Subject: SCARA robot arm for heavy parts

We make robots for assembly and packing, and sell them through dealers who also install and service them. They keep asking for a table-mounted, four-axis SCARA arm for heavy parts. We expect to sell 400 a year.

It should reach 850 mm, carry 20 kg, lift through 180 mm and press with 250 N. It must also work 240 mm from its own axis, and turn 135° each way from straight ahead. Stretched out with 20 kg, it should swing 90° in 0.7 s, once every five seconds. Top speeds: 9.5 m/s at the tool, 2 m/s in the lift. A gripper and part of 0.4 kg·m² should make half a turn in 0.6 s. Repeatability: ±0.03 mm across.

Our tables have four M12 holes on a 200 mm square, and two 8 mm pins 216 mm apart, 50 mm ahead of the centre. Beams cross 950 mm above the table. At the bottom of its stroke the tool end must be 240 mm or less above the table. Grippers clamp on the last 30 mm of a 25 h7 shaft, with a hole of at least 16 mm for hoses. The outer arm needs 15- and 9-pole D-sub sockets and air for two 6 mm and two 4 mm tubes. Neighbouring machines stand close, so nothing may snag.

The halls are dry; IP20 will do. Our separate controller feeds the motors at 200 V. If power fails, the load must not sink; with the motors off, a fitter must be able to lower it. ISO 10218-1 applies. Keep it under 60 kg without cables, for the dealers' small hoists.

The arm may cost us €7,500 to make. We have machining, grinding, sheet metal, welding, painting and electronics assembly, and regular suppliers for castings, forgings, mouldings, extrusions, plating and drive parts.

# The design

**1. Split the reach so that the arm can fold**

The links are 450 and 400 mm. With the elbow at 152.5°, the shaft comes to √(450² + 400² − 2 × 450 × 400 × cos 27.5°) = 208 mm from J1. Links of 500 and 350 would stop at 249 mm and miss the 240. Equal links fold well too, but the elbow would swing 20 kg at 425 mm instead of 400.

**2. Size the shoulder by the loaded swing**

A 90° swing in 0.7 s, half accelerating and half braking, needs 4 × 1.57 / 0.7² = 12.8 rad/s². I estimate 27 kg·m² about J1:
- load: 20 × 0.85² = 14.5
- arm 2, taken as 20 kg at 0.65 m: 8.5
- arm 1 and the rotor: 4

| Axis | Needed in the swing | Drive gives |
|---|---|---|
| J1 | 27 × 12.8 = 346 N·m; 130 N·m rms over 5 s | 460 peak, 155 rated |
| J2, holding the arm straight | about 9.6 × 12.8 = 123 N·m; 46 rms | 230 peak, 78 rated |

Both joints get strain wave reducers. One arcminute of play in a planetary gear would already move the tool 0.25 mm at 850 mm. The ratio is 50:1, which is 51 turns of the motor here because the circular spline is the output. At 80:1, the grease limits of 4,000 and 4,800 rpm would hold the tool to about 6.9 m/s. At 50:1 the joints run at 470 and 564°/s, so the tool reaches 0.85 × 8.2 + 0.4 × 9.84 = 10.9 m/s.

**3. Take the harness through the middle of the joints**

Eleven lines must reach arm 2. An outside hose arch is cheaper, but it would snag on the neighbouring machines. Solid motors beside the axes would free the centre, but each would add a belt stage. So both motors are frameless, on hollow shafts with a 30 mm bore. A sleeve inside each shaft, bore 26 and held in the joint's hub, keeps the 21 mm bundle off the fast rotor.

J1 and J2 share housing, shaft, bearings, shield, encoder and cap. Only the stators and magnet rings differ in length, 44 and 26 mm of stack. That doubles the batch of the shared turned parts, which serves the cost aim.

The bundle twists freely over 520 mm at J1 and 750 mm at J2. At the hard stops that is 155 / 0.52 = 298°/m and 156 / 0.75 = 208°/m, for lines rated at 360°/m. Clamps hold it in the base, above J1 and above J2; under J2 it turns in a bushed guide. Earth wires bypass the bearings.

The user's hoses run outside, from the panel to the top of the shaft. Loose, they could hang over arm 2's sides. So a steel hoop under the panel's front screws carries them in the middle, tied on its bar and clear of the lamp. At the lower hard stop they need 144 forward, 63 round a bend of 40 and 122 down, so 330 mm are left free. At the upper one this length arches up to about 925 above the table, by estimate only 25 under the beams. Tied at the tool as well, 330 + 420 = 750 mm of hose twists with the shaft. At 360°/m that allows 270° each way, to which J4 must be limited in the controller when hoses run through it; the model still allows 360°.

**4. Lift and turn on one shaft**

A separate screw beside a spline shaft needs a crosshead and loads the spline sideways. A combined ball screw spline, Ø25 with an 18 mm bore, keeps the thrust on the axis and lets hoses through.

The screw nut is driven by a 400 W motor through 19 and 39 teeth. Thrust is 1.27 × 39/19 × 0.9 × 2π / 0.05 = 295 N, rated at 290, against about 205 N of weight and 250 N of pressing. A lead of 25 mm with equal pulleys would push as hard, but would turn the nut twice as fast. With a lead of 50, the nut runs at 2,820 rpm at 2.35 m/s.

The spline nut turns the tool through a 10:1 gearhead and a belt of 21 to 44 teeth. Half a turn in 0.6 s asks for 0.4 × 34.9 = 14 N·m, and the hanging load's thrust on the screw adds 205 × 0.05 / 2π = 1.6; the belt allows 19. Rolling would also screw the shaft up or down, so the lift motor follows the roll.

J3 and J4 have spring-applied brakes. The lift brake must hold 205 × 0.05 / 2π / 2.05 = 0.8 N·m. J1 and J2 move level and need none. A button on arm 2 releases both brakes. It works on the controller's 24 V, which a power cut takes away. So a fused battery pack comes in the box, two 12 V lead batteries of 1.2 Ah in series, with a charger. It plugs onto the 37-pole socket in place of the controller's cable. The brakes take 0.6 A and the boards about 0.15, so it lasts over half an hour. It doesn't feed the brake relays' lines: the brakes stay shut until the button is pressed.

**5. Cast the links, and size them for stiffness**

Base, arm 1 and the frame of arm 2 are sand castings in A356-T6. Welded boxes need much fitting and straightening; die-casting tools are too dear for 400 a year. An iron base, with roughly 3 litres of metal, would add some 13 kg and break the mass limit.

Arm 1 is a cored box 154 × 80 mm. Its weakest section is beside the J1 cover opening. There, the lift's peak of 870 N plus the arm's weight gives about 820 N·m, and 820,000 × 54 / 2.3 × 10⁶ = 19 MPa. Sand-cast A356-T6 bears about 60 MPa in fatigue; the notches at the opening's screw holes must still be worked out. The section is there for stiffness.

**6. Be honest about the hard stops**

J1 and J2 stop at 155 and 156°, 3 and 3.5° past their working limits. Urethane pads meet bolts, and hardened dowels carry the blocks. Spare tapped holes let the dealer narrow each range. The pads take 10 and 6 J, but a loaded arm at full speed carries about ½ × 27 × 8.2² = 900 J. The controller's safety-rated speed monitor must therefore brake the arm before it reaches them. The brief doesn't say that the controller has one: this must be confirmed, and its limits reset whenever a stop bolt is moved.

**7. How the pieces are made**

- Castings: base and arm 1 each round one core; 2.5 mm of stock on most machined faces and 3 mm round the frame's outline.
- J1 ring, both hubs and J2 flange: turned C45, plated.
- Motor housings, shields, encoder caps, adapter and nut housing: turned 6061. Seats that open to the same side are cut in one holding.
- Rotor shafts: turned from tube; journals and seal tracks ground.
- Stop blocks and lift motor saddle: milled.
- Plates, clamps, bracket, hose holder and gyro shield: laser-cut, bent where needed.
- Covers and end caps of the arms: moulded ABS, with steel sleeves under the screws.
- Pulleys: turned from toothed bar.
- Ring nuts, stop cap, stop collars, cable sleeves and board posts: turned.
- Bought: reducers, stators, encoders, bearings, seals, servo motors, gearhead, screw spline, belts and connectors.

**8. Assembly and service**

1. Build both hollow motors.
2. Fit adapter, reducer and ring to the J1 motor. Then insert the wave generator from the toothed end, fit the hub, and lower the drive into the base.
3. Bolt arm 1 to the hub through its upper opening.
4. Build arm 2 on the bench: J2 drive, shaft and nuts, belt drives, boards.
5. Bolt arm 2 on through the lower opening of arm 1.
6. Thread the harness without plugs, clamp it at mid-range, then fit its contacts.
7. Wire the plate, cover and panel on their service loops, close up, and store the encoder zeros.

For service, each wave generator comes out before its motor.

**9. Check against the brief**

| Target | Verdict |
|---|---|
| 850 reach, 180 stroke | Met, 450 + 400; 180 plus 5 of overtravel at each end |
| 20 kg | Met on drive torque; bearing rating to be confirmed |
| Press 250 N | Met, 290 N rated |
| Inner radius 240; turn ±135° | Met, 208; ±152°. Straight behind the base the connectors reach out to 184, so their plugs and cables take up that inner room |
| 90° in 0.7 s, every 5 s | Met by calculation; to be timed |
| Tool 9.5 m/s, lift 2 m/s | Met as top speeds, 10.9 and 2.35; with 20 kg, J1 needs about 115° to reach full speed |
| Half turn in 0.6 s | Met by calculation, 15.6 of 19 N·m |
| ±0.03 mm | To be tested |
| Table holes and pins, shaft, user lines | Met for bolt holes, shaft (bore 18) and user lines. Not yet for the pins: both holes are round and drawn at 8.00, so one must become a slot and the other get play |
| Nothing to snag | Met for the robot's own harness, which runs inside. Not yet met for the user's hoses from the panel to the shaft, which lie outside and need slack for the stroke: with their holder they arch up to about 925, and whether they stay below the beams and within arm 2's sides, some 47 away at the nose, must be tried at full swing; if not, the holder must change |
| Under 950 mm | Met for the arm, 818.5 at the upper hard stop; open for the user's hoses |
| Tool end at 240 or lower | Met, 213.5 |
| 60 kg | Met on paper: 49 budgeted, about 52 by adding up parts; to be weighed |
| 200 V | Met, all four motors are 200 V types |
| IP20, ISO 10218-1 | To be tested and assessed |
| Load held, lowered by hand | Brake to be tested; it holds through both belts, and losing either frees the shaft, so a broken belt would let the load sink. The manual has the dealer check both belts every six months and renew them every two years, which the belts' maker must confirm, and has the load lowered or propped before anyone reaches under it. Lowering in a power cut is met with the battery pack, which feeds the button for over half an hour; the manual has it recharged every six months. The fitter must bear the load while the button is pressed; the motors' windings must stay shorted then, so that a load let slip sinks slowly, to be tested with 20 kg |
| €7,500 | Not shown: to be costed before release; shared motors and sand castings serve it |

Weak spots that stay open:
- The stops cannot catch a fast arm. Without a speed monitor they must be rebuilt for about 900 J.
- A broken belt lets the load sink. That needs a brake that grips the shaft itself, unless the buyer agrees to rely on the belt checks; he must be asked.
- Both reducers run at their grease limits at top speed. Their supplier must confirm the duty; 9.5 m/s would let both run 12% slower.
- The gearhead's 3 arcmin leaves about 1.4 at the tool. The brief sets no angle, so the buyer must be asked.
- The J1 roller bearing may see about 890 N·m of tilt at peak lift, which its supplier must confirm; otherwise the lift's peak thrust must be cut.

I won't release the arm without corrected pin holes, the costing, the hoses' trial at full swing, the buyer's and the maker's word on the belts and a confirmed speed monitor.

design.py (build123d, millimetres) builds the pieces and their assembly, and ends with product, the parts list, where each made piece names the folder of its shop programs. Its other words: bodies: what moves as one, the first standing still; joins: how the copies of a body hold; joints: a tree, each at 0 in the pose drawn; stops: copies that meet at the end of a range; couples: gears, screws, belts and cables; cables: drawn only; order: each copy with the way it comes from, and how far; show: about six seconds of the product at work; stands: false if it is held, hung or bolted down; mounted: what a wall, door or bench holds; yearly: how many are made in a year; spec: the ratings, loads, sizes and flows of such a product; drives: what moves each axis; tools: tool points with their payload; unit: two parts of one bought reducer or screw; tolerances: datums, sizes and fits that matter, by piece. Part 1 of 4:

FILE: design.py
"""Four-axis SCARA robot: 850 reach, 20 kg payload, 180 stroke, harness inside the links."""
import math
from collections import defaultdict
from functools import cache
from types import SimpleNamespace as Sizes

from build123d import *


# ---- Axes
ARM1_LENGTH, ARM2_LENGTH = 450, 400
J1_ANGLE, J2_ANGLE = -81, 119
J1_RANGE, J1_STOP = 152, 155
J2_RANGE, J2_STOP = 152.5, 156
STROKE, OVERTRAVEL, J4_RANGE = 180, 5, 360
ARM1_Z, ARM1_HEIGHT, ARM2_Z = 380.5, 80, 485.5  # undersides above the table

# ---- Castings and threads
STOCK = 2.5  # on faces that are machined after casting
DRAFT = 1.2
PITCH = {3: 0.5, 4: 0.7, 5: 0.8, 6: 1, 8: 1.25, 10: 1.5, 12: 1.75}
CLEAR = {3: 3.4, 4: 4.5, 5: 5.5, 6: 6.6, 8: 9, 10: 11}
TAP_DRILL = {3: 2.5, 4: 3.3, 5: 4.2, 6: 5, 8: 6.8, 10: 8.5, 12: 10.2}
COUNTERBORE = {3: 6.5, 4: 8, 5: 9.5, 6: 11, 8: 14}
RUN_OUT = 3  # pitches of drilled hole under a thread
TAPPED = {3: 8, 4: 10, 5: 11, 6: 10, 8: 17, 12: 15}  # depth of blind threads
CLINCH_HOLE, INSERT_HOLE = 5.4, 5  # for M4 clinch nuts and heat-set inserts
LIMITER, LIMITER_LENGTH = {3: (4.5, 3.2), 4: (6, 4.3)}, 3  # steel sleeves that take the screws' load off the moulded covers: outside, bore
LUG, TOOTHED_WASHER, EARTH_TAP = Sizes(ring=8, sheet=0.8, offset=8, barrel=4.4, height=9), 0.5, 8  # M4 earth points
LEAD_IN, PILOT_PLAY, EDGE_BREAK = 0.5, 0.05, 0.4
CLOSE_PLAY = 0.01  # least play of each pilot between a motor's shaft and its reducer (g6 in H6, gauged), so that the wave generator runs true
DOWEL, DOWEL_DEPTH = (8, 20), 10.5  # clocks the links' joints: diameter and length; depth of a blind hole
DOWEL_TIGHT, DOWEL_FREE = -0.01, 0.02  # reamers for the piece that keeps a dowel, and for the one that slips over it
STOP_DOWEL_TIGHT = -0.02  # the stops' dowels sit tighter, so that blows don't loosen them


def ring_of(diameter, count, start=0):
    """Places on a bolt circle."""
    return [polar(diameter / 2, start + 360 * k / count) for k in range(count)]


def polar(radius, angle):
    return radius * math.cos(math.radians(angle)), radius * math.sin(math.radians(angle))


def grid(xs, ys):
    return [(x, y) for x in xs for y in ys]


def both(size, middle=0):
    return middle - size, middle + size


def tan(angle):
    return math.tan(math.radians(angle))


# ---- Base: z from the table, the rear toward +y
FOOT, FOOT_HEIGHT, FOOT_CORNER = 240, 20, 18
FOOT_PAD, FOOT_PAD_Z = 40, 17.5  # the sunk corners
FOOT_SPOT = (28, 15.5)  # flat seats for M12 washers: diameter, height; as wide as a cutter reaches through the bolt hole
FOOT_PINS = grid(both(108), [-50])  # reamed holes in the sole, which locate the robot on its table
FOOT_HOLE, FOOT_BOLTS = 16, grid(both(100), both(100))
FOOT_NOTCH = (30, 6)  # drain across the sole: width, height
COLUMN_D, COLUMN_TOP, COLUMN_BLEND, BOX_BLEND = 200, 340, 5, 8
COLUMN_WALL, COLUMN_NECK = 7, (296, 312)  # the wall thickens between these heights
BOX_WIDTH, BOX_BACK, BOX_BOTTOM, BOX_TOP = 149, 137, 8, 326
BOX_EDGE, BOX_RECESS = 8, (90, 1.5)  # radius of the top's edges; width and depth between the eyebolts' pads
BOX_WINDOW, BOX_WINDOW_Z = (122, 276, 10), 162  # width, height, corner
EYEBOLTS, EYEBOLT_DEPTH, BOX_HOLES = grid(both(55), [118]), 16, grid(both(32), [103])
SERVICE_Y, SERVICE_Z, SERVICE_PLATE, SERVICE_SHEET = -88, 125, 88, 1.5
SERVICE_WINDOW, SERVICE_BOSS = (66, 8), (104, 10)  # square and corner; square and wall
SERVICE_SCREWS = grid(both(39), both(39))
RIB = Sizes(face=43, thick=8, z=100, height=16, pad=(90, 20))  # across the column: it anchors the harness
BASE_EARTH = (42, 0)  # on the rib, where a driver reaches it from the rear
BOTTOM_COVER, BOTTOM_RECESS, BOTTOM_SCREWS = (205, 1.5), (207, 8), ring_of(196, 4, 45)
RING_TOP, RING_LIP = 363, (155, 5)
RING_SCREWS, RING_DOWEL = ring_of(184, 8, 22.5), (0, -92)
STOP1_R, STOP1_HOLES = 91, (90, 0, 180)  # the stop bolt stands in the first; the others narrow the range

# ---- Connector plate: x as seen from behind, y is the height
REAR_SHEET, REAR_PLATE, REAR_PLATE_Z = 2, (148, 314, 3), 167
REAR_SCREWS = grid(both(68), (16, 116, 216, 316))
POWER_AT, POWER_CUTOUT, POWER_SCREWS = (0, 149), (60, 35, 3), grid(both(41.5), both(16))  # size 10 rectangular connector
DSUB = {9: (25, 19.5), 15: (33.3, 27.8), 37: (63.5, 58)}  # D-sub: screw spacing, width of the cut-out
DSUB_CUTOUT = 11.4
REAR_DSUBS = [(37, (0, 228)), (15, (-26, 203)), (9, (28, 203))]
REAR_FITTINGS = [(6, (-12, 84)), (6, (12, 70)), (4, (-12, 56)), (4, (12, 42))]
FITTING = {6: (14, 17), 4: (12, 14)}  # tube: fine thread, across flats
EARTH_AT = (40, 60)

# ---- Arm 1: x from J1 to J2, z from its middle
ARM1_ENDS = (-79, 512)
ARM1_WIDTH, ARM1_FLAT, ARM1_CORNER, ARM1_CREST = 154, 148, 8, 80  # at the parting, at top and bottom; radii of the corners and at the parting
ARM1_ROOM, ARM1_WALL, ARM1_SEAT = (134, 10), 5, 15  # room's width and corner; walls between and at the joints
ARM1_THICK = (96, 356)  # the thick walls end here
ARM1_OPENING = (122, 110, 30)  # under each cover
LID, LID_SLOPE, LID_SCREWS = (139, 128, 8, 8.5), 20, grid(both(61), both(55.5))  # length, width, corner, height
CAP_HEIGHT, CAP_SCREWS = 12, grid(both(67), both(32))
LID_WALL, LID_TAB, LID_NOTCH = 2.5, 3, 4.3
GATE_LAND = (2, 10, 1.2)  # upright, at the foot of one end of the lid, where its gate is cut off flush: depth, width, height
HUB_SINK = 1  # the J2 hub stands this deep in the top of arm 1
ARM1_GRIP = 12  # between each hub and the washers of its screws
ARM1_CLAMP_X, ARM1_CLAMP_TAP, ARM1_EARTH = 52, 8, (46, 39)  # from the middle of each cover; from J1
STOP2_R, STOP2_HOLES = 78, (0, 30, -30)  # the stop bolt hangs in the first; the others narrow the range
# Hard stops: two screws hold each block down, and a hardened dowel at the radius "pin" takes the blow. It bears 66 kN at J1 and 50 kN at J2,
# more than the stop bolts (61 and 42 kN), which are the pieces to renew after a crash. The bolt is its radius and its head; a pad its middle and its height.
DOG = Sizes(inner=79, outer=100, height=15.5, screw=6, at=92.5, spread=8, pin=87.5, dowel=(12, 30), bolt=(STOP1_R, 18), pad=(89.5, 14), stop=J1_STOP)
BLOCK = Sizes(inner=74.5, outer=96, height=9, screw=5, at=89.5, spread=7, pin=82, dowel=(10, 22), bolt=(STOP2_R, 16), pad=(83.5, 8.5), stop=J2_STOP)
BUFFER = (18, 10)  # length and thickness of the pads

# ---- Arm 2: x from J2 to the shaft, z from its underside
TAIL_X, TAIL_R, FLANK_X, NOSE_R = -42, 79, 30, 55.5
COVER_WALL, COVER_BOTTOM, COVER_STEP, COVER_TOP = 3, 2, 84.5, 286
COVER_INSET, SKIRT_DRAFT, SKIRT_EDGE, COVER_DRAFT, COVER_EDGE = 5, 1, 1.5, 3.5, 12
CROWN = [(82, COVER_TOP), (256, 234.5), (427, 134.5)]  # one arc from the flat top to the nose
CROWN_BLEND, CROWN_NOSE, CROWN_TAIL = 150, 65, (-10, 105)
COVER_SCREWS = grid([76], both(68)) + grid([345], both(52))
RECESS_R, RECESS_DRAFT, RECESS_EDGE = 8, 2.7, 2.5
COVER_ROOT, NECK_ROOT = COVER_WALL / 2, 1  # radii of the inside corners between walls; less where the neck's step leaves no room
NECK_D, NECK_TOP, NECK_STEP, NECK_BORE = 50, 190, 173.5, 44
NECK_GUARD = (50.4, 127)  # the neck runs on inside, so that no finger passes the lowered collar: diameter and height of its end
LAMP_X, LAMP_SEAT, LAMP_BOSS, LAMP_HOLE = 235.5, (54, 236.5), (39, 249), 22.3  # diameter and height of each
PANEL_AT, PANEL_TILT, PANEL, PANEL_SHEET = (162.5, 274), 9.5, (108, 76, 5), 1.5
PANEL_WINDOW, PANEL_BOSS = (82, 65, 5), (8.6, 9)  # bosses under the screws: diameter, depth
PANEL_SCREWS = grid(both(48), both(30))
PANEL_FITTINGS = [(6, (29, -21)), (6, (17, -2)), (4, (12, 21)), (4, (-8, 21))]
PANEL_DSUBS = [(9, (-6, -8.5)), (15, (-27, -5))]
BUTTON_AT, PANEL_EARTH, PANEL_SPARE = (31, 14), (-30, 22), (33, -3)  # the spare screw takes the user's cable clip
HOSE_HOLDER = Sizes(sheet=2, width=10, half=20, height=28, end=36, ties=9)  # a hoop under the panel's front screws; the user's hoses are tied on its bar, 330 from the shaft's top

RIM = COVER_STEP - COVER_WALL  # top of the frame
# The frame's outline is milled in two bands, each 1.5 or more clear of the cover's skirt: how far they lie inside the arm's outline, and the step's height.
FRAME_INSET, FRAME_STEP, FRAME_STOCK = (5, 6), 28, 3
FRAME_WALL, FRAME_BOSS = 4, 15
FLOOR, FLOOR_PAD, SADDLE_PAD = 26.5, (88, 87), (86, 100)  # machined floor: height; where it begins, width; under the J3 motor
DECK_END, DECK_PAD, DECK_TAIL = 84, 127, (-96, 78)  # seat of the J2 motor and of the bracket
DECK_EARTH, DECK_EARTH_PAD = (72, 0), 20
CHANNEL_DEPTH, GEARHEAD_WINDOW = 12.5, (54, 49, 5)  # under the floor, for the roll belt
POST_Y, POST_TAPS = 36, {5: 10.5, 3: 7}  # depth of the threads in the floor
REDUCER_TAP = 15.5  # depth of the J2 reducer's threads

TRAY = Sizes(rear=137, tail=27, waist=231, front=441.5, half=41.5, corner=16, depth=15, wall=2.5)  # the belt cover
TRAY_CONE, TRAY_BOSS, TRAY_HOLE = (72, 29), (58, 43), 45  # diameter and depth of each
KEEL, KEEL_LEAN = (232, 365, 16), 0.25  # from, to, half width at the rear; its sides draw in by this share of their depth
GATE_POCKET = Sizes(at=(TRAY.front - 8.5, 0), d=20, depth=0.8)  # in the frame, over the stub of the belt cover's gate
TRAY_ROOT = TRAY.wall / 2  # radius of the inside corners between walls
TRAY_LUG, TRAY_SCREWS = (10, 10, 3), grid((264, 400), both(46)) + grid([132.5], both(14))  # diameter, height, floor

# ---- Strain wave reducers and hollow motors: z from the motor's flange toward the output. All
J1 = Sizes(name="J1", size=40, ratio=50, outer=170, spline=135, cup=102, hat=6, ring=27.5, teeth=24, gap=10,
           screw=6, outer_pcd=158, inner_pcd=122, hub=140, arm_pcd=90, stack=44, seal=(150, 7), nose=131, o_rings=(142, 109), ring_seal=(142, 1.5), cover=5)
J2 = Sizes(name="J2", size=32, ratio=50, outer=142, spline=110, cup=82, hat=3, ring=22, teeth=20, gap=19.5,
           screw=5, outer_pcd=132, inner_pcd=100, hub=116, arm_pcd=72, stack=26, seal=(120, 6), nose=105.7, o_rings=(117, 89), ring_seal=(122, 1), cover=15)
OUTER_SCREWS, INNER_SCREWS, ARM_SCREWS = (12, 15), (16, 0), (8, 22.5)  # count, first angle
SPLINE_FACE = J1.gap + J1.ring + J1.teeth  # the same on both joints, so that they share shaft and sleeve
SPLINE_RECESS = (4, 4.5)  # the plain centring bore beyond the circular spline's teeth: how much wider than the cup, depth
HUB_HEIGHT, HUB_SPIGOT, HUB_PILOT, HUB_SEAL = 12, (56, 4), 4, (34, 41, 4)
HUB_FACE = SPLINE_FACE + HUB_HEIGHT
HUB_TAP = (10.3, 12.2)  # thread and flat-bottomed hole for the arm's screws: blind, since the grease lies behind them
O_RING, MOTOR_O_RING = 1.5, 90
O_GROOVES = {1.5: (2, 1.15), 1: (1.35, 0.75)}  # cord: width and depth; squeezed 23 to 25%, filled to 78%
O_GROOVE = O_GROOVES[O_RING]
SEAL_LEAD = 25  # degrees, on each end that a seal's lip passes; the cone ends inside the free lip
MOTOR_D, MOTOR_LENGTH, MOTOR_FLANGE, MOTOR_PILOT = 104, 99, (124, 8), (84, 4)
MOTOR_SCREWS, SHIELD_SCREWS, ENCODER_CAP_SCREWS = ring_of(114, 4, 45), ring_of(97, 4, 45), ring_of(97, 4)
STATOR_D, STATOR_BORE, END_TURNS, WINDING_GAP = 90, 53, (83, 56, 9), 2.5  # the gap lies between the potted end turns and all metal
ROTOR_D, ROTOR_SEAT = 52, 44
BEARING, BEARING_RELIEF, FRONT_BEARING_Z, REAR_BEARING_Z = (40, 62, 12), 56, -19, -102  # 6908
# The front bearing is the fixed one, and takes the wave generator's thrust of 370 N both ways: a plate clamps its outer ring, a circlip backs its inner ring.
BEARING_PLATE = Sizes(d=80, sheet=2, pinch=0.2, room=4, screws=ring_of(71, 4))  # the ring stands proud of its seat by the pinch; the room includes the screws' heads
CIRCLIP = Sizes(groove=37.5, width=1.85, sheet=1.75, back=4.4, lug=6, passage=53)  # DIN 471 40 x 1.75, and the bore that it passes when it is spread
STATOR_Z = FRONT_BEARING_Z - BEARING_PLATE.room - WINDING_GAP - END_TURNS[2]
# The rear bearing slides, and a spring preloads both. The shim is chosen to give the fitted height within 0.1: 415 to 485 N.
WAVE_SPRING, SHIM = Sizes(outer=61.5, inner=50.5, sheet=0.75, waves=4, free=3.8, fitted=2.5, drawn=2.8), (50, 62, 0.5)
MOTOR_SEAL, ADAPTER_TAP = (40, 55, 7), 7.2  # the adapter's threads are blind, under the grease
SHAFT_BORE, SHAFT_NECK, SHAFT_NOSE, SHAFT_TAIL, SHAFT_END = 30, 38.5, 36, 38, -117
HUB_TRACK, HUB_TRACK_END = 6, 31  # of the hub's seal, on the shaft's tip: its length, and the diameter at which its lead-in ends (DIN 3760)
CAM_Z, CAM_LENGTH, CAM_KEY = 35.5, 16, (5, 3, 12, 1.8)  # low parallel key: width, height, length, depth in the shaft
CAM_TOP, CAM_HOLES = 55.5, ring_of(56, 2, 90)  # M5, for a puller, and to hold the shaft while its ring nut is tightened
RETAINER, RETAINER_THREAD, RETAINER_PINS = (46, 8), (SHAFT_NOSE, 1), ring_of(41, 4)
SHIELD_HEIGHT, SHIELD_BORE, SHIELD_PILOT, SHIELD_NOTCH = 8, 50, 1.5, (6, 3.5)  # the notches take the heads of the shield's own screws: width, depth
LEAD_HOLE, LEAD_BORE, LEAD_AT, LEAD_WIRE = 8, 5.5, (38, 0), 2  # the grommet passes four wires of 1.0 mm2, which are 4.9 across together
ENCODER, ENCODER_Z, ENCODER_SCREWS = Sizes(d=80, plate=5, dome=55, height=12, ring=(48, 6), pilot=56), -110, ring_of(72, 4, 45)
CAP_LENGTH, CAP_END = 32, 4
# The sockets in the cap differ in size and coding, so that the 200 V plug can't go on the encoder. Back and top are measured from the cap's face.
POWER_SOCKET = Sizes(name="Motor", at=polar(36, 135), thread=12, flats=14, back=10, plug=15, top=31)
SIGNAL_SOCKET = Sizes(name="Encoder", at=polar(36, -45), thread=8, flats=10, back=10, plug=11, top=27)
SLEEVE, SLEEVE_FIT, SLEEVE_Z, SLEEVE_JOURNAL = (28, 26), (27.8, 6.5), (-143, 75.5), 15
BUSH = Sizes(d=32, length=10, flange=(39, 2))  # steadies the sleeve's free end
J1_MOTOR_Z = ARM1_Z - HUB_FACE
DECK = HUB_FACE - (ARM2_Z - ARM1_Z - ARM1_HEIGHT) - HUB_SINK  # the J2 motor's flange above the underside of arm 2
FLANGE2 = Sizes(lobes=172, flats=146, step=13, depth=23.5, scallop=12, relief=20, gap=0.5, dowel=(-79, 0))

# ---- Shaft, nuts and belts, in the heights of arm 2
QUILL_D, QUILL_BORE, QUILL_TIP, QUILL_LENGTH, QUILL_LEAD, QUILL_STARTS = 25, 18, -92, 420, 50, 2
QUILL_GROOVE, QUILL_SPLINES, QUILL_HELIX_FROM = 3.2, ring_of(25.6, 4, 45), 53
QUILL_FREE, QUILL_FLAT, QUILL_CONE = 30, (1, 10, 10), (4, 15)
QUILL_THREAD, QUILL_RELIEF = (22, 1), (20.6, 2)  # the upper collar is screwed down on the shaft's shoulder: thread; diameter and width of its relief
COLLAR_D, COLLAR_HEIGHT, COLLAR_HOLES, COLLAR_SET_SCREWS = 39.5, 12, ring_of(30, 2, 45), (0, 90)
COLLAR_DOG = (2.5, 2, 8)  # point of the set screws, which stands in a hole of the shaft: diameter, length; whole length
NUT_RING, NUT_FLANGE, NUT_SCREWS = 66, (86, 8), ring_of(75, 6, 30)
SPLINE_NUT = Sizes(d=50, bottom=-11.5, top=44.5, flange=FLOOR, ring=(13.5, 38.5), screws=ring_of(39, 6))
SCREW_NUT = Sizes(d=46, bottom=64, top=114, flange=77.5, ring=(67.5, 92), screws=ring_of(36, 6))
BELT_SLOT = Sizes(y=28, width=8, top=66)  # two, in the housing between the nuts' bearings
STOP_CAP = Sizes(flange=98, d=56, bore=48, top=119, end=4, hole=28)  # stands over the turning screw nut and carries the bumper
BUMPER = (40, STOP_CAP.hole, QUILL_TIP + QUILL_LENGTH - COLLAR_HEIGHT - STROKE - OVERTRAVEL - STOP_CAP.top)
LOWER_BUMPER = (42, 26, 8)  # its end shows under the belt cover
BELT_PITCH, BELT_WIDTH, BELT_BACK, BELT_LINE = 5, 16, 1.5, 0.6  # AT5
GROOVE_FLOOR, GROOVE_DEPTH, GROOVE_FLANK = 2.5, 1.2, 25  # AT5 pulley with the zero-backlash gap
LIFT = Sizes(name="J3", small=19, large=39, belt=455, z=47)  # teeth, belt length, its lower edge
ROLL = Sizes(name="J4", small=21, large=44, belt=630, z=-7)
PULLEY_FACE, PULLEY_STEP, PULLEY_FLANGE, PULLEY_BORE, PULLEY_KEY = 18, 26, 1.5, 14, (5, 9.3)
# A collar squeezes the three jaws of each motor pulley's neck on its shaft: 25 N m of grip against 9.1 at most, so that the key never works.
# The pulley stands on a washer that is screwed to the shaft's end, which sets its height. All
PULLEY_NECK, PULLEY_CLAMP = Sizes(d=20, length=11, slot=6, slots=(0, 120, 240)), Sizes(d=38, slit=1.5, screw=14.5, seat=4)
END_WASHER, END_ROOM, END_TAP = (18, 5.5, 2), 19, 12.5
ROLL_NOSE, ROLL_WEB, NUT_PULLEY_BORE, NUT_SPIGOT = 50, (58, 6), 26, (30, 2)
MOTOR_PLATE, PLATE_SLOT, PLATE_SLOTS = (72, 86, 6, 6), 4, grid(both(25), both(POST_Y))  # length, width, corner, thickness
# The J3 motor's plate is a saddle over its belt. Its legs lead the motor's heat into the frame, at 0.35 K/W.
SADDLE = Sizes(length=68, width=96, corner=4, foot=6, outside=72, tunnel=56, height=54.5, top=10, slots=grid(both(24), both(42)))
SERVO = Sizes(square=60, pilot=50, screws=ring_of(70, 4, 45), shaft=(14, 30), body=74, brake=32, encoder=20, flange=6)
SMALL_SERVO = Sizes(square=40, pilot=30, screws=ring_of(46, 2, 45), shaft=(8, 25), body=66, brake=32, encoder=20, flange=5)
GEARHEAD = Sizes(d=60, length=64, pilot=40, screws=ring_of(52, 4, 45), shaft=(14, 35), ratio=10)
CLAMP_HUB = Sizes(d=28, z=54, length=10, slit=1, screw=8.5, seat=3)  # the gearhead's input: its middle, and where its M3 screw lies
BOARD_POST = Sizes(flats=7, length=72, thread=3, stud=6, tapped=8)
BOARD, BOARD_HOLES = (38, 84, 2, 1.6), grid(both(13), both(POST_Y))
GYRO_X, JUNCTION_X = 305, 110
GYRO_SOCKET = (12, -10)  # its mouth faces +x, at the open side of the shield
JUNCTION_SOCKETS = {"harness": (0, 0), "gyro": (12, 22), "button": (-12, 7), "lamp": (-12, -7), "J2 encoder": (-12, 22),
                    "J3 encoder": (-12, -22), "J3 brake": (12, 7), "J4 brake": (12, -7), "J4 encoder": (12, -22)}
SHIELD = Sizes(sheet=0.8, half=29, height=9, length=36)  # over the gyro
BRACKET = Sizes(sheet=4, width=72, foot=-92, back=-66, knee=240, top=274.5, end=-41, screws=grid([-83], both(18)), clamp=84)
CLAMP = Sizes(sheet=1.5, width=12, half=15, height=32, screws=24, end=30)
CUSHION = (31, 33, 20)  # width, height and bore before the clamp squeezes it round the bundle of 21
HARNESS_LIFT = 17  # the bundle's middle above a clamp's seat
GUIDE = Sizes(sheet=2, width=60, leg=11, eye=35, end=58)  # carries the bundle under J2 and lets it turn: where its leg stands, heights of eye and end
GUIDE_BUSH = Sizes(hole=35, bore=29, head=(38, 2), length=9, barb=0.4)


# ================================================================ features that many pieces share

def level(z, down=False):
    """The plane at height z, facing up or down."""
    return Plane((0, 0, z), (1, 0, 0), (0, 0, -1 if down else 1))


def spots(face, points):
    """Places on a face. On a face that looks down, the points keep their x and y."""
    flip = -1 if face.z_dir.Z < -0.99 else 1
    return Locations([face.location * Pos(x, y * flip) for x, y in points])


def drill(face, points, d, depth, mode=Mode.SUBTRACT):
    with spots(face, points):
        Cylinder(d / 2, depth, align=(Align.CENTER, Align.CENTER, Align.MAX), mode=mode)


def tap(face, points, size, depth, drilled=None, through=False):
    drill(face, points, size, depth)
    if not through:
        drill(face, points, TAP_DRILL[size], drilled or depth + RUN_OUT * PITCH[size])


def counterbore(face, points, size, sunk, depth):
    drill(face, points, CLEAR[size], depth)
    drill(face, points, COUNTERBORE[size], sunk)


def ream_drill(d):
    return round(d - 0.2, 1)


def ream(face, points, d, depth):
    """A blind dowel hole: its drill goes a little deeper."""
    drill(face, points, d, depth)
    drill(face, points, ream_drill(d), depth + 1)


def broken(profile):
    """A turned outline of (diameter, z) or (diameter, z, chamfer) as plain (radius, z) corners."""
    corners, out = [Vector(p[0] / 2, p[1]) for p in profile], []
    for k, p in enumerate(profile):
        here, sides = corners[k], (corners[k - 1], corners[(k + 1) % len(corners)])
        out += [here + (other - here).normalized() * p[2] for other in sides] if len(p) > 2 else [here]
    return [(round(p.X, 4), round(p.Y, 4)) for p in out]


def turn(profile, mode=Mode.ADD):
    """Revolves an outline about z."""
    with BuildSketch(Plane.XZ) as section:
        with BuildLine():
            Polyline(broken(profile), close=True)
        make_face()
    revolve(section.sketch, Axis.Z, mode=mode)


def tube(outer, inner, z0, z1, mode=Mode.ADD):
    turn([(inner, z0), (outer, z0), (outer, z1), (inner, z1)], mode)


def o_groove(bore, z0, z1, cord=O_RING):
    tube(*both(O_GROOVES[cord][0], bore + cord)[::-1], z0, z1, Mode.SUBTRACT)


def seal_lead(track, end):
    """The length of the cone that leads a seal's lip onto its track."""
    return round((track - end) / 2 / tan(SEAL_LEAD), 1)


def rounded(face, length, width, corner, at=(0, 0)):
    with BuildSketch(face) as outline:
        with Locations(at):
            RectangleRounded(length, width, corner)
    return outline.sketch


def polygon(face, corners, radius=0):
    with BuildSketch(face) as outline:
        with BuildLine():
            Polyline(corners, close=True)
        make_face()
        if radius:
            fillet(outline.vertices(), radius)
    return outline.sketch


def mirrored(half):
    """The corners of one side, and those of the other side after them."""
    return half + [(x, -y) for x, y in reversed(half)]


# ================================================================ base

SERVICE_FACE = Plane((0, SERVICE_Y, SERVICE_Z), (1, 0, 0), (0, -1, 0))
REAR_FACE = Plane((0, BOX_BACK, 0), (-1, 0, 0), (0, 1, 0))
RIB_FACE = Plane((0, RIB.face, RIB.z), (-1, 0, 0), (0, 1, 0))
BOX_FLOOR = level(BOX_TOP - BOX_RECESS[1])


def ridge(z0, z1, y0, y1, half):
    """A block across the base's parting, x = 0, whose faces fall away from it by the draft."""
    with BuildPart() as block:
        outline = polygon(Plane.YZ, [(y0, z0), (y1, z0), (y1, z1), (y0, z1)])
        extrude(outline, half, dir=(1, 0, 0), taper=DRAFT)
        mirror(about=Plane.YZ)
    return block.part


@cache
def base_outside():
    """The column with its foot and connector housing, as cast."""
    radius, lean = COLUMN_D / 2, FOOT / 2 * tan(DRAFT)
    with BuildPart() as housing:
        with BuildSketch() as outline:
            Circle(radius)
            Rectangle(BOX_WIDTH, 2 * BOX_BACK, align=(Align.CENTER, Align.MIN))
            fillet([v for v in outline.vertices() if 0 < v.Y < radius], BOX_BLEND)
        extrude(amount=COLUMN_TOP)
        add(ridge(BOX_BOTTOM - 1.5, BOX_TOP + STOCK + 1.5, 0, BOX_BACK + STOCK + 1.5, radius), mode=Mode.INTERSECT)
        fillet([e for e in housing.edges() if e.center().Z > BOX_TOP and abs(e.center().X) > BOX_WIDTH / 2 - 1 and e.center().Y > 1], BOX_EDGE)
    with BuildPart() as body:
        add(ridge(-STOCK - lean, FOOT_HEIGHT + 1, -FOOT / 2 - STOCK - lean, FOOT / 2 + STOCK + lean, FOOT / 2 + STOCK))
        turn([(0, 1), (COLUMN_D, 1), (COLUMN_D, COLUMN_TOP + STOCK), (0, COLUMN_TOP + STOCK + radius * tan(DRAFT))])
        fillet([e for e in body.faces().filter_by(GeomType.CYLINDER).edges() if e.center().Z < 2 * FOOT_HEIGHT], COLUMN_BLEND)
        add(housing.part)
        for x, y in FOOT_BOLTS:
            way_x, way_y = math.copysign(1, x), math.copysign(1, y)
            floor = Plane(Pos(x, y, FOOT_PAD_Z) * Rot(0, way_x * DRAFT, 0) * Rot(0, 0, -way_x * way_y * DRAFT))
            extrude(rounded(floor, 2 * FOOT_PAD, 2 * FOOT_PAD, FOOT_PAD / 2, (way_x * FOOT_PAD / 2, way_y * FOOT_PAD / 2)), 10, mode=Mode.SUBTRACT)
    return body.part


@cache
def base_core(beyond=10):
    """The room in the column and in the connector housing; it runs out at both ends and at the rear."""
    room, neck = COLUMN_D - 2 * COLUMN_WALL, J1.outer - 2 * STOCK
    with BuildPart() as core:
        turn([(0, -beyond), (room, -beyond), (room, COLUMN_NECK[0]), (neck, COLUMN_NECK[1]), (neck, COLUMN_TOP + beyond), (0, COLUMN_TOP + beyond)])
        extrude(rounded(Plane(Vector(), REAR_FACE.x_dir, REAR_FACE.z_dir), *BOX_WINDOW, (0, BOX_WINDOW_Z)), BOX_BACK + beyond)
        boss = rounded(SERVICE_FACE.offset(-SERVICE_BOSS[1]), SERVICE_BOSS[0], SERVICE_BOSS[0], 8)
        extrude(boss, 2 * SERVICE_BOSS[1], mode=Mode.SUBTRACT)
        rib = rounded(Plane.YZ, RIB.thick + STOCK, RIB.height, 2, (RIB.face + (STOCK - RIB.thick) / 2, RIB.z))
        extrude(rib, COLUMN_D / 2, both=True, mode=Mode.SUBTRACT)
    return core.part


def box_recess():
    """Between the eyebolts' pads, from the column to the rear."""
    with BuildSketch(BOX_FLOOR) as recess:
        Rectangle(BOX_RECESS[0], BOX_BACK + 25, align=(Align.CENTER, Align.MIN))
        Circle(COLUMN_D / 2, mode=Mode.SUBTRACT)
        fillet(recess.vertices(), 10.5)
    return recess.sketch


@cache
def make_base():
    with BuildPart() as base:
        add(base_outside())
        add(base_core(), mode=Mode.SUBTRACT)
        # sole, edges of the foot, drain and bolt pads
        split(bisect_by=Plane.XY)
        with BuildSketch() as waste:
            Rectangle(FOOT + 40, FOOT + 40)
            RectangleRounded(FOOT, FOOT, FOOT_CORNER, mode=Mode.SUBTRACT)
        extrude(amount=BOX_BOTTOM + 2, mode=Mode.SUBTRACT)
        with BuildSketch(level(BOX_BOTTOM + 2)):
            add(waste.sketch)
            with Locations((0, FOOT / 2)):
                Rectangle(BOX_WIDTH, FOOT / 2, mode=Mode.SUBTRACT)
        extrude(amount=FOOT_HEIGHT - BOX_BOTTOM, mode=Mode.SUBTRACT)
        Box(FOOT, FOOT_NOTCH[0], 2 * FOOT_NOTCH[1], mode=Mode.SUBTRACT)
        drill(level(FOOT_HEIGHT), FOOT_BOLTS, FOOT_SPOT[0], FOOT_HEIGHT - FOOT_SPOT[1])
        ream(level(0, down=True), FOOT_PINS, DOWEL[0], DOWEL_DEPTH)
        drill(level(FOOT_HEIGHT), FOOT_BOLTS, FOOT_HOLE, FOOT_HEIGHT)
        drill(level(0, down=True), [(0, 0)], *BOTTOM_RECESS)
        tap(level(BOTTOM_RECESS[1], down=True), BOTTOM_SCREWS, 3, TAPPED[3])
        # seat of the J1 drive
        split(bisect_by=level(COLUMN_TOP), keep=Keep.BOTTOM)
        turn([(0, COLUMN_NECK[0]), (J1.outer + 0.04, COLUMN_NECK[0]), (J1.outer + 0.04, COLUMN_TOP - LEAD_IN),
              (J1.outer + 0.04 + 2 * LEAD_IN, COLUMN_TOP), (0, COLUMN_TOP)], Mode.SUBTRACT)
        tap(level(COLUMN_TOP), RING_SCREWS, 8, TAPPED[8])
        ream(level(COLUMN_TOP), [RING_DOWEL], DOWEL[0] + DOWEL_TIGHT, DOWEL_DEPTH)
        # connector housing
        tube(4 * COLUMN_D, COLUMN_D, BOX_TOP, BOX_TOP + 2 * STOCK, Mode.SUBTRACT)
        tap(level(BOX_TOP), EYEBOLTS, 8, EYEBOLT_DEPTH)
        extrude(box_recess(), BOX_RECESS[1], mode=Mode.SUBTRACT)
        tap(BOX_FLOOR, BOX_HOLES, 4, TAPPED[4])
        split(bisect_by=REAR_FACE, keep=Keep.BOTTOM)
        tap(REAR_FACE, REAR_SCREWS, 4, TAPPED[4])
        # seat of the harness clamp and the earth screw
        with BuildSketch(RIB_FACE):
            SlotCenterToCenter(*RIB.pad)
        extrude(amount=STOCK, mode=Mode.SUBTRACT)
        tap(RIB_FACE, CLAMP_HOLES + [BASE_EARTH], 4, RIB.thick, through=True)
        # service opening
        extrude(rounded(SERVICE_FACE, COLUMN_D, SERVICE_PLATE + 2, 1), COLUMN_D / 10, mode=Mode.SUBTRACT)
        extrude(rounded(SERVICE_FACE, SERVICE_WINDOW[0], *SERVICE_WINDOW), -SERVICE_BOSS[1] - 1, mode=Mode.SUBTRACT)
        tap(SERVICE_FACE, SERVICE_SCREWS, 3, SERVICE_BOSS[1], through=True)
    return base.part


# ================================================================ arm 1

ARM1_TOP, ARM1_BOTTOM = level(ARM1_HEIGHT / 2), level(-ARM1_HEIGHT / 2, down=True)
ARM1_FLOORS = {"J1": level(ARM1_GRIP - ARM1_HEIGHT / 2), "J2": level(ARM1_HEIGHT / 2 - HUB_SINK - ARM1_GRIP, down=True)}  # spot-faced inside
ARM1_END_FACES = [Plane((x, 0, 0), (0, 1, 0), (way, 0, 0)) for x, way in zip(ARM1_ENDS, (-1, 1))]


def at_joint(joint, points):
    """Points that are measured from J1 or J2 toward the middle of arm 1."""
    return [(x, y) if joint is J1 else (ARM1_LENGTH - x, y) for x, y in points]


def hub_dowel(joint):
    """In the hub's own coordinates, midway between two of the arm's screws."""
    return -joint.arm_pcd / 2, 0


def arm1_dowel(joint):
    return at_joint(joint, [(0, 0)])[0][0] + hub_dowel(joint)[0], 0


def arm1_clamp(joint, offsets):
    return at_joint(joint, grid([joint.cover + ARM1_CLAMP_X], offsets))


def stop_screws(stop):
    return [polar(stop.at, angle) for angle in both(stop.spread)]


def arm1_section(face, inset=0):
    half, flat, high = ARM1_WIDTH / 2 - inset, ARM1_FLAT / 2 - inset, ARM1_HEIGHT / 2 - inset
    with BuildSketch(face) as section:
        Polygon((half, 0), (flat, high), (-flat, high), (-half, 0), (-flat, -high), (flat, -high), align=None)
        fillet([v for v in section.vertices() if abs(v.Y) > 1], ARM1_CORNER - inset)
        fillet([v for v in section.vertices() if abs(v.Y) < 1], ARM1_CREST - inset)
    return section.sketch


@cache
def arm1_outside():
    """As cast: stock on top, underneath and on both ends."""
    start, end = ARM1_ENDS[0] - STOCK - 1, ARM1_ENDS[1] + STOCK + 1
    lean, high = (ARM1_HEIGHT / 2 + STOCK) * tan(DRAFT), ARM1_HEIGHT / 2 + STOCK
    pad = ARM1_FLAT / 2 - ARM1_CORNER
    with BuildPart() as body:
        extrude(arm1_section(Plane.YZ.offset(start)), end - start)
        extrude(polygon(Plane.YZ.offset(start), mirrored([(-pad - 2, 1), (-pad, high), (pad, high), (pad + 2, 1)])), end - start, dir=(1, 0, 0))
        extrude(polygon(Plane.XZ, [(start, 0), (start + lean, -high), (end - lean, -high), (end, 0), (end - lean, high), (start + lean, high)]),
                ARM1_WIDTH, both=True, mode=Mode.INTERSECT)
    return body.part


@cache
def arm1_core(beyond=10):
    """The room from end to end: thin walls between the joints, thick ones at them."""
    low, high, ramp = ARM1_HEIGHT - 2 * ARM1_SEAT, ARM1_HEIGHT - 2 * ARM1_WALL, 30
    rows = [(ARM1_ENDS[0] - beyond, low), (ARM1_THICK[0], low), (ARM1_THICK[0] + ramp, high),
            (ARM1_THICK[1] - ramp, high), (ARM1_THICK[1], low), (ARM1_ENDS[1] + beyond, low)]
    with BuildPart() as core:
        loft([rounded(Plane.YZ.offset(x), ARM1_ROOM[0], height, ARM1_ROOM[1]) for x, height in rows], ruled=True)
    return core.part


@cache
def make_arm1():
    with BuildPart() as arm:
        add(arm1_outside())
        add(arm1_core(), mode=Mode.SUBTRACT)
        for face in (ARM1_TOP, ARM1_BOTTOM, *ARM1_END_FACES):
            split(bisect_by=face, keep=Keep.BOTTOM)
        for face in ARM1_END_FACES:
            tap(face, CAP_SCREWS, 4, TAPPED[4])
        drill(ARM1_TOP, [(ARM1_LENGTH, 0)], J2.hub + 1, HUB_SINK)
        for joint, seat, opening, stop in ((J1, ARM1_BOTTOM, ARM1_TOP, DOG), (J2, ARM1_TOP, ARM1_BOTTOM, BLOCK)):
            middle = at_joint(joint, [(joint.cover, 0)])[0]
            floor = ARM1_FLOORS[joint.name]
            extrude(rounded(floor, *ARM1_OPENING, middle), ARM1_HEIGHT, mode=Mode.SUBTRACT)
            tap(opening, [(middle[0] + x, y) for x, y in LID_SCREWS], 4, TAPPED[4])
            drill(seat, at_joint(joint, [(0, 0)]), HUB_SPIGOT[0], ARM1_SEAT)
            drill(seat, at_joint(joint, ring_of(joint.arm_pcd, *ARM_SCREWS)), CLEAR[8], ARM1_SEAT)
            tap(seat, at_joint(joint, stop_screws(stop)), stop.screw, ARM1_SEAT, through=True)
            drill(seat, at_joint(joint, [(stop.pin, 0)]), stop.dowel[0] + STOP_DOWEL_TIGHT, ARM1_SEAT)
            drill(seat, [arm1_dowel(joint)], DOWEL[0] + DOWEL_FREE, ARM1_SEAT)
            tap(floor, arm1_clamp(joint, both(CLAMP.screws)), 4, ARM1_CLAMP_TAP)
            mouth = HUB_SINK if joint is J2 else 0
            with spots(seat.offset(-mouth), at_joint(joint, [(0, 0)])):
                Cone(HUB_SPIGOT[0] / 2, HUB_SPIGOT[0] / 2 + LEAD_IN, LEAD_IN, align=(Align.CENTER, Align.CENTER, Align.MAX), mode=Mode.SUBTRACT)
        tap(ARM1_FLOORS["J1"], [ARM1_EARTH], 4, EARTH_TAP)
    return arm.part


def lid_body(outline, height, slope, edge, screws, inset, open_corner):
    """A shallow lid, or with an inset the room in it. The corners step down to tabs for the screws."""
    reach = LID_NOTCH + inset
    with BuildPart() as body:
        extrude(outline, height - inset, taper=slope)
        fillet(body.edges().group_by(Axis.Z)[-1], max(edge - inset, 1))
        for x, y in screws:
            across = 40 if open_corner or inset else 2 * reach
            middle = (x + math.copysign(20 - reach, x), y + math.copysign(across / 2 - reach, y))
            extrude(rounded(level(0 if inset else LID_TAB), 40, across, reach - 0.5, middle), height, taper=-3, mode=Mode.SUBTRACT)
    return body.part


def arm1_cover_body(inset=0):
    length, width, corner, height = LID
    with BuildPart() as body:
        add(lid_body(rounded(Plane.XY, length - 2 * inset, width - 2 * inset, corner - inset), height, LID_SLOPE, 2, LID_SCREWS, inset, True))
        if not inset:
            extrude(rounded(Plane.XY, *GATE_LAND[:2], 0.5, ((length - GATE_LAND[0]) / 2, 0)), GATE_LAND[2], taper=1)
    return body.part


def end_cap_body(inset=0):
    return lid_body(arm1_section(Plane.XY, inset), CAP_HEIGHT, 3, 6, CAP_SCREWS, inset, False)


def lid(body, screws):
    with BuildPart() as shell:
        add(body())
        add(body(LID_WALL), mode=Mode.SUBTRACT)
        drill(level(LID_TAB), screws, LIMITER[4][0], LID_TAB)
    return shell.part


@cache
def make_arm1_cover():
    return lid(arm1_cover_body, LID_SCREWS)


@cache
def make_end_cap():
    return lid(end_cap_body, CAP_SCREWS)


# ================================================================ arm 2

PANEL_FACE = Plane(Pos(PANEL_AT[0], 0, PANEL_AT[1]) * Rot(0, PANEL_TILT, 0))


def plan(z, inset):
    """Arm 2 from above: a round tail, flanks of one long arc, a round nose."""
    run, fall = ARM2_LENGTH - FLANK_X, TAIL_R - NOSE_R
    flank = (run ** 2 / fall + TAIL_R + NOSE_R) / 2
    angle = math.degrees(math.asin(run / (flank - NOSE_R)))
    tail, nose = TAIL_R - inset, NOSE_R - inset
    meet = Vector(ARM2_LENGTH, 0) + Vector(polar(nose, 90 - angle))
    with BuildSketch(level(z)) as outline:
        with BuildLine():
            Line((TAIL_X, -tail), (FLANK_X, -tail))
            TangentArc((FLANK_X, -tail), (meet.X, -meet.Y), tangent=(1, 0))
            ThreePointArc((meet.X, -meet.Y), (ARM2_LENGTH + nose, 0), (meet.X, meet.Y))
            RadiusArc((meet.X, meet.Y), (FLANK_X, tail), inset - flank)
            Line((FLANK_X, tail), (TAIL_X, tail))
            ThreePointArc((TAIL_X, tail), (TAIL_X - tail, 0), (TAIL_X, -tail))
        make_face()
    return outline.sketch


def crown(inset):
    """The cover from the side."""
    start, radius = CROWN_TAIL
    with BuildSketch(Plane.XZ) as side:
        with BuildLine():
            fall = ThreePointArc(CROWN)
            nose = JernArc(fall @ 1, fall % 1, CROWN_NOSE, -45)
            tail = JernArc((start, COVER_TOP), (-1, 0), radius, 85)
            Line(tail @ 0, fall @ 0)
            Polyline(nose @ 1, ((nose @ 1).X + 10, 0), ((tail @ 1).X - 10, 0), tail @ 1)
        make_face()
        fillet(side.vertices().sort_by_distance(CROWN[0])[0], CROWN_BLEND)
        if inset:
            offset(amount=-inset)
    return side.sketch


def post(at, d, z0, z1, taper, mode=Mode.ADD):
    """A drafted round boss, d across at z0."""
    with BuildSketch(level(z0)) as foot:
        with Locations(at):
            Circle(d / 2)
    extrude(foot.sketch, z1 - z0, taper=taper, mode=mode)


@cache
def cover_body(inset=0):
    """The outside of the cover, or with an inset the room in it."""
    step = COVER_STEP - inset
    with BuildPart() as body:
        extrude(plan(step, COVER_INSET + inset * (1 - tan(COVER_DRAFT))), COVER_TOP - step + 5, taper=COVER_DRAFT)
        extrude(crown(inset), TAIL_R, both=True, mode=Mode.INTERSECT)
        roof = [f for f in body.faces() if abs(f.normal_at().Y) < 1e-6 and f.normal_at().Z > 0.2]
        edges = [e for f in roof for e in f.edges()]
        fillet([e for e in edges if sum(e.is_same(other) for other in edges) == 1], COVER_EDGE - inset)
        for at in COVER_SCREWS:
            outward = (0, math.copysign(1, at[1]), 0)
            loft([Face(Wire.make_circle(RECESS_R + inset + rise * tan(RECESS_DRAFT), Plane((*at, step - 1 + rise), outward, (0, 0, 1))))
                  for rise in (0, COVER_TOP / 2, COVER_TOP)], mode=Mode.SUBTRACT)
            if inset:
                fillet([e for e in body.edges(Select.NEW) if e.center().Z > step + 1], COVER_ROOT)
            else:
                flute = body.faces().sort_by_distance((at[0], at[1] - outward[1] * RECESS_R, 1.2 * step))[0]
                fillet([e for e in flute.edges() if e.center().Z > step + 1], RECESS_EDGE)
        # lamp, panel and neck
        post((LAMP_X, 0), LAMP_SEAT[0] + 2 * inset, LAMP_SEAT[1] - inset, COVER_TOP, -3, Mode.SUBTRACT)
        if not inset:
            fillet(body.faces().sort_by_distance((LAMP_X, 0, LAMP_SEAT[1]))[0].edges().filter_by(GeomType.CIRCLE), COVER_ROOT)
        deep = 40
        spread = 2 * deep * tan(2) - 2 * inset
        with BuildPart() as pad:
            loft([rounded(Plane(Pos(0, 0, -deep) * PANEL_FACE.offset(-inset).location), PANEL[0] + 2 + spread, PANEL[1] + 2 + spread, PANEL[2] + 1 + spread / 2),
                  rounded(PANEL_FACE.offset(-inset), PANEL[0] + 2 - 2 * inset, PANEL[1] + 2 - 2 * inset, PANEL[2] + 1 - inset)], ruled=True)
            if inset:
                fillet(pad.faces().sort_by(Axis.Z)[-1].edges(), COVER_ROOT)
        if not inset:
            fillet([e for e in body.edges(Select.NEW) if e.center().X < LAMP_X - LAMP_SEAT[0] / 2], COVER_ROOT)
        with BuildPart() as boss:
            post((LAMP_X, 0), LAMP_BOSS[0] + 2 - 2 * inset, LAMP_SEAT[1] - 10, LAMP_BOSS[1] - inset, 2.5)
            if inset:
                fillet(boss.edges().group_by(Axis.Z)[-1], COVER_ROOT)
        if inset:
            post((ARM2_LENGTH, 0), *NECK_GUARD, NECK_TOP, -1, Mode.SUBTRACT)
            fillet(body.edges(Select.NEW), COVER_ROOT)
            post((ARM2_LENGTH, 0), NECK_BORE + 4, 110, NECK_TOP + 1, 1.4)
        else:
            fillet([e for e in body.edges(Select.NEW) if e.center().X > LAMP_X - LAMP_BOSS[0] / 4], COVER_ROOT)
            post((ARM2_LENGTH, 0), NECK_D + 5, 110, NECK_STEP, 1.8)
            fillet(body.edges(Select.NEW), NECK_ROOT)
            post((ARM2_LENGTH, 0), NECK_D + 0.4, NECK_STEP, NECK_TOP, 1)
        with BuildPart() as skirt:
            extrude(plan(COVER_BOTTOM, inset), step - COVER_BOTTOM, taper=SKIRT_DRAFT)
            fillet(skirt.edges().group_by(Axis.Z)[-1], COVER_ROOT if inset else SKIRT_EDGE)
        if not inset:
            ledge = body.faces().filter_by(Plane.XY).sort_by_distance((TAIL_X, TAIL_R, step))[0]
            fillet(ledge.inner_wires()[0].edges(), COVER_ROOT)
    return body.part


@cache
def cover_room():
    """All that the mould's core forms: the room less the panel's bosses, with the openings."""
    with BuildPart() as room:
        add(cover_body(COVER_WALL))
        end = PANEL_FACE.offset(-PANEL_BOSS[1])
        for x, y in PANEL_SCREWS:
            at = end.from_local_coords((x, y, 0))
            with BuildPart(mode=Mode.SUBTRACT):
                post((at.X + 0.5, at.Y), PANEL_BOSS[0], at.Z - 3, at.Z + 12, -1)
                split(bisect_by=end)
        extrude(rounded(level(PANEL_AT[1] - 12), *PANEL_WINDOW, (PANEL_AT[0], 0)), 25, taper=1)
        drill(level(LAMP_BOSS[1] + 1), [(LAMP_X, 0)], LAMP_HOLE, COVER_WALL + 2, Mode.ADD)
        drill(level(COVER_STEP + 1), COVER_SCREWS, LIMITER[4][0], COVER_WALL + 2, Mode.ADD)
    return room.part


@cache
def make_arm2_cover():
    with BuildPart() as cover:
        add(cover_body())
        add(cover_room(), mode=Mode.SUBTRACT)
        drill(PANEL_FACE, PANEL_SCREWS[:2], CLEAR[4], PANEL_BOSS[1] + 1)
        drill(PANEL_FACE, PANEL_SCREWS[2:], INSERT_HOLE, PANEL_BOSS[1] + 1)
    return cover.part


def tray_outline(z, inset, radius):
    rear, front, half, tail, corner = TRAY.rear + inset, TRAY.front - inset, TRAY.half - inset, TRAY.tail - inset, TRAY.corner - 0.6 * inset
    return polygon(level(z), mirrored([(front, half - corner), (front - corner, half), (TRAY.waist, half), (rear, tail)]), radius)


@cache
def belt_cover_body(inset=0):
    """The blue cover under the arm, or with an inset the room in it."""
    axis, floor = (ARM2_LENGTH, 0), -TRAY.depth + inset
    with BuildPart() as body:
        loft([tray_outline(0, inset, 8 - inset), tray_outline(floor, inset + 0.6, 7.4 - inset)], ruled=True)
        fillet(body.edges().group_by(Axis.Z)[0], 3.5 - inset)
        add(keel(inset))
        add(pulley_shroud(inset).moved(Pos(*axis)))
        if not inset:
            underside = body.faces().sort_by_distance((TRAY.rear + 20, 0, floor))[0]
            fillet([e for e in underside.inner_wires()[0].edges() if abs(e.center().Y) > 1 or e.center().X > ARM2_LENGTH], TRAY_ROOT)
            d, height, tab = TRAY_LUG
            for x, y in TRAY_SCREWS:
                with BuildSketch(level(-height)):
                    with Locations((x, y)):
                        SlotCenterPoint((0, 0), (3, 0) if x < TRAY.rear else (0, -math.copysign(3, y)), d)
                        with Locations((-10, 0) if x < TRAY.rear else (0, math.copysign(10, y))):
                            Rectangle(20, 20, mode=Mode.SUBTRACT)
                        Circle(d / 2)
                extrude(amount=height, taper=-1)
                post((x, y), COUNTERBORE[3] + 0.4, -height, -tab, 1, Mode.SUBTRACT)
    return body.part

def keel(inset):
    floor, wide, low = -TRAY.depth + inset, TRAY_CONE[0] / 2 - 2 - inset, -TRAY_CONE[1] + inset + 0.5
    rows = [(KEEL[0] - 10, KEEL[2] - inset, floor + 1), (KEEL[1], wide - 4, low), (ARM2_LENGTH, wide - 1, low)]
    with BuildPart() as wedge:
        loft([polygon(Plane.YZ.offset(x), [(side * (w - KEEL_LEAN * (floor + 2 - z)), z) for side, z in ((-1, floor + 4), (-1, bottom), (1, bottom), (1, floor + 4))])
              for x, w, bottom in rows], ruled=True)
        if inset:
            fillet([e for e in wedge.edges() if e.center().Z < floor and e.bounding_box().size.X > 1], TRAY_ROOT)
    return wedge.part


def pulley_shroud(inset):
    floor, low, bottom = -TRAY.depth + inset, -TRAY_CONE[1] + inset, -TRAY_BOSS[1] + inset
    cone, boss = TRAY_CONE[0] - 2 * inset, TRAY_BOSS[0] - 2 * inset
    with BuildPart() as housing:
        turn([(0, floor + 1), (cone, floor + 1), (cone - 7, low, 1.5), (boss + 0.6, low), (boss, bottom, 0.8), (0, bottom)])
        if not inset:
            fillet(housing.edges().sort_by_distance((boss / 2, 0, low)).filter_by(GeomType.CIRCLE)[0], TRAY_ROOT)
    return housing.part


@cache
def belt_cover_room():
    with BuildPart() as room:
        add(belt_cover_body(TRAY.wall))
        post((ARM2_LENGTH, 0), TRAY_HOLE, -TRAY_BOSS[1] - 1, -TRAY_CONE[1], -1)
        drill(level(0), TRAY_SCREWS, LIMITER[3][0], TRAY_LUG[2] + 1, Mode.ADD)
    return room.part


@cache
def make_belt_cover():
    with BuildPart() as cover:
        add(belt_cover_body())
        add(belt_cover_room(), mode=Mode.SUBTRACT)
    return cover.part


def pitch_d(teeth):
    return teeth * BELT_PITCH / math.pi


def motor_x(drive):
    """Where the motor's pulley stands, for the belt's length."""
    free, step = drive.belt - BELT_PITCH * (drive.small + drive.large) / 2, pitch_d(drive.large) - pitch_d(drive.small)
    return round(ARM2_LENGTH - (free + math.sqrt(free ** 2 - 2 * step ** 2)) / 4, 2)


def moved(points, dx):
    return [(x + dx, y) for x, y in points]


LIFT_SCREWS, ROLL_SCREWS = moved(SADDLE.slots, motor_x(LIFT)), moved(PLATE_SLOTS, motor_x(ROLL))
BOARD_POSTS = moved(BOARD_HOLES, GYRO_X) + moved(BOARD_HOLES, JUNCTION_X)
REDUCER2_SEAT = DECK - J2.gap


FRAME_PARTING, FRAME_CAST = REDUCER2_SEAT - STOCK, FRAME_INSET[0] - FRAME_STOCK


@cache
def frame_casting():
    """A tray with a deck for the J2 drive and a channel under its floor."""
    top, floor, lean = RIM + STOCK, FLOOR + STOCK, tan(DRAFT)
    with BuildPart() as pocket:
        rim = FRAME_INSET[1] + FRAME_WALL
        extrude(plan(top + 1, rim), floor + 3 - top - 1, taper=DRAFT)
        extrude(plan(floor + 3, rim + (top - floor - 2) * lean), -3, taper=45)
        deck = [(-2 * TAIL_R, 0), (DECK_END + 2, 0), (DECK_END, DECK + STOCK), (-2 * TAIL_R, DECK + STOCK)]
        extrude(polygon(Plane.XZ, deck), TAIL_R, both=True, mode=Mode.SUBTRACT)
        fillet([e for e in pocket.faces().filter_by(Plane.XY).sort_by(Axis.Z)[1].edges() if abs(e.center().X - DECK_END) > 0.1], 3)
        for at in COVER_SCREWS:
            post(at, FRAME_BOSS + 2 * top * lean, 0, top + 2, DRAFT, Mode.SUBTRACT)
    with BuildPart() as casting:
        for end in (top, -STOCK):
            extrude(plan(FRAME_PARTING, FRAME_CAST), end - FRAME_PARTING, taper=DRAFT)
        add(pocket.part, mode=Mode.SUBTRACT)
        loft([tray_outline(-STOCK, TRAY.wall - 0.4, 6), tray_outline(CHANNEL_DEPTH, TRAY.wall + 0.2, 6)], ruled=True, mode=Mode.SUBTRACT)
        post((0, 0), J2.outer - 2 * STOCK, -STOCK, FRAME_PARTING, 2, Mode.SUBTRACT)
        post((0, 0), MOTOR_PILOT[0] - 3 * STOCK, FRAME_PARTING, DECK + 2 * STOCK, -2, Mode.SUBTRACT)
        for end in (CHANNEL_DEPTH - 1, floor + 1):
            post((ARM2_LENGTH, 0), NUT_RING - 2 * STOCK, FRAME_PARTING, end, -2, Mode.SUBTRACT)
            extrude(rounded(level(FRAME_PARTING), *GEARHEAD_WINDOW, (motor_x(ROLL) + PLATE_SLOT / 2, 0)), end - FRAME_PARTING, taper=-2, mode=Mode.SUBTRACT)
    return casting.part


def floor_pad():
    """The machined strip of the floor, which ends round the spline nut."""
    start, width = FLOOR_PAD
    with BuildSketch(level(FLOOR)) as pad:
        with Locations(((start + ARM2_LENGTH) / 2, 0)):
            Rectangle(ARM2_LENGTH - start, width)
        fillet(pad.vertices().group_by(Axis.X)[0], 10.5)
        with Locations((ARM2_LENGTH, 0)):
            Circle(width / 2)
    return pad.sketch


def saddle_pad():
    return rounded(level(FLOOR), *SADDLE_PAD, 10.5, (motor_x(LIFT), 0))


def deck_pad():
    with BuildSketch(level(DECK)) as pad:
        with Locations((DECK_TAIL[0] / 2, 0)):
            RectangleRounded(-DECK_TAIL[0], DECK_TAIL[1], 10.5)
        Circle(DECK_PAD / 2)
        Rectangle(DECK_END + 5, DECK_EARTH_PAD, align=(Align.MIN, Align.CENTER))
    return pad.sketch


def seat(at, d, z, depth):
    """A bore with a lead-in at its mouth z; a negative depth runs down."""
    way = math.copysign(1, depth)
    with BuildPart() as bore:
        turn([(0, z), (d + 2 * LEAD_IN, z), (d, z + way * LEAD_IN), (d, z + depth), (0, z + depth)])
    add(bore.part.moved(Pos(*at)), mode=Mode.SUBTRACT)


@cache
def make_arm2_frame():
    under, floor = level(0, down=True), level(FLOOR)
    with BuildPart() as frame:
        extrude(plan(0, FRAME_INSET[0]), FRAME_STEP)
        extrude(plan(FRAME_STEP, FRAME_INSET[1]), RIM - FRAME_STEP)
        heights = frame.edges().group_by(Axis.Z)
        chamfer(heights[0] + heights[-1], EDGE_BREAK)
        add(frame_casting(), mode=Mode.INTERSECT)
        extrude(floor_pad(), RIM, mode=Mode.SUBTRACT)
        extrude(saddle_pad(), RIM, mode=Mode.SUBTRACT)
        extrude(deck_pad(), RIM, mode=Mode.SUBTRACT)
        # J2 drive and bracket
        seat((0, 0), J2.outer + CLOSE_PLAY, 0, REDUCER2_SEAT)
        seat((0, 0), MOTOR_PILOT[0], DECK, -J2.gap)
        tap(level(REDUCER2_SEAT, down=True), ring_of(J2.outer_pcd, *OUTER_SCREWS), J2.screw, REDUCER_TAP)
        ream(under, [FLANGE2.dowel], DOWEL[0] + DOWEL_TIGHT, DOWEL_DEPTH)
        tap(level(DECK), MOTOR_SCREWS + BRACKET.screws, 5, TAPPED[5])
        tap(level(DECK), [DECK_EARTH], 4, EARTH_TAP)
        # spline nut, motor plates, posts
        seat((ARM2_LENGTH, 0), NUT_RING, FLOOR, -FLOOR)
        tap(floor, moved(NUT_SCREWS, ARM2_LENGTH), 4, TAPPED[4])
        tap(floor, LIFT_SCREWS + ROLL_SCREWS, 5, POST_TAPS[5])
        tap(floor, BOARD_POSTS, 3, POST_TAPS[3])
        # covers
        tap(level(RIM), COVER_SCREWS, 4, TAPPED[4])
        tap(under, TRAY_SCREWS, 3, TAPPED[3])
        drill(under, [GATE_POCKET.at], GATE_POCKET.d, GATE_POCKET.depth)
    return frame.part


# ================================================================ hollow motors and joint flanges
# Turned outlines are (diameter, z) or (diameter, z, chamfer).

SHIELD_Z = -MOTOR_LENGTH - SHIELD_HEIGHT
CAP_Z = SHIELD_Z - CAP_LENGTH
FRONT_SHOULDER = FRONT_BEARING_Z + BEARING[2]
SEAL_FLOOR = MOTOR_PILOT[1] - MOTOR_SEAL[2]
STATOR_SEAT = STATOR_D + 0.04  # room for the adhesive
BEARING_SEAT, SLIDING_SEAT = BEARING[1] - 0.01, BEARING[1] + 0.02  # K6 in front, H7 at the rear
BEARING_BAND = [-0.005, 0.014]  # K6, counted from the front seat as drawn
SPRING_Z, SHIELD_FRONT, SHIELD_TAP = REAR_BEARING_Z - WAVE_SPRING.fitted, REAR_BEARING_Z + BEARING[2], 11
SHIM_Z, PLATE_SEAT = SPRING_Z - SHIM[2], FRONT_BEARING_Z + BEARING_PLATE.pinch
WINDING_ROOM, PILOT_D = END_TURNS[0] + 2 * WINDING_GAP, MOTOR_PILOT[0] - CLOSE_PLAY
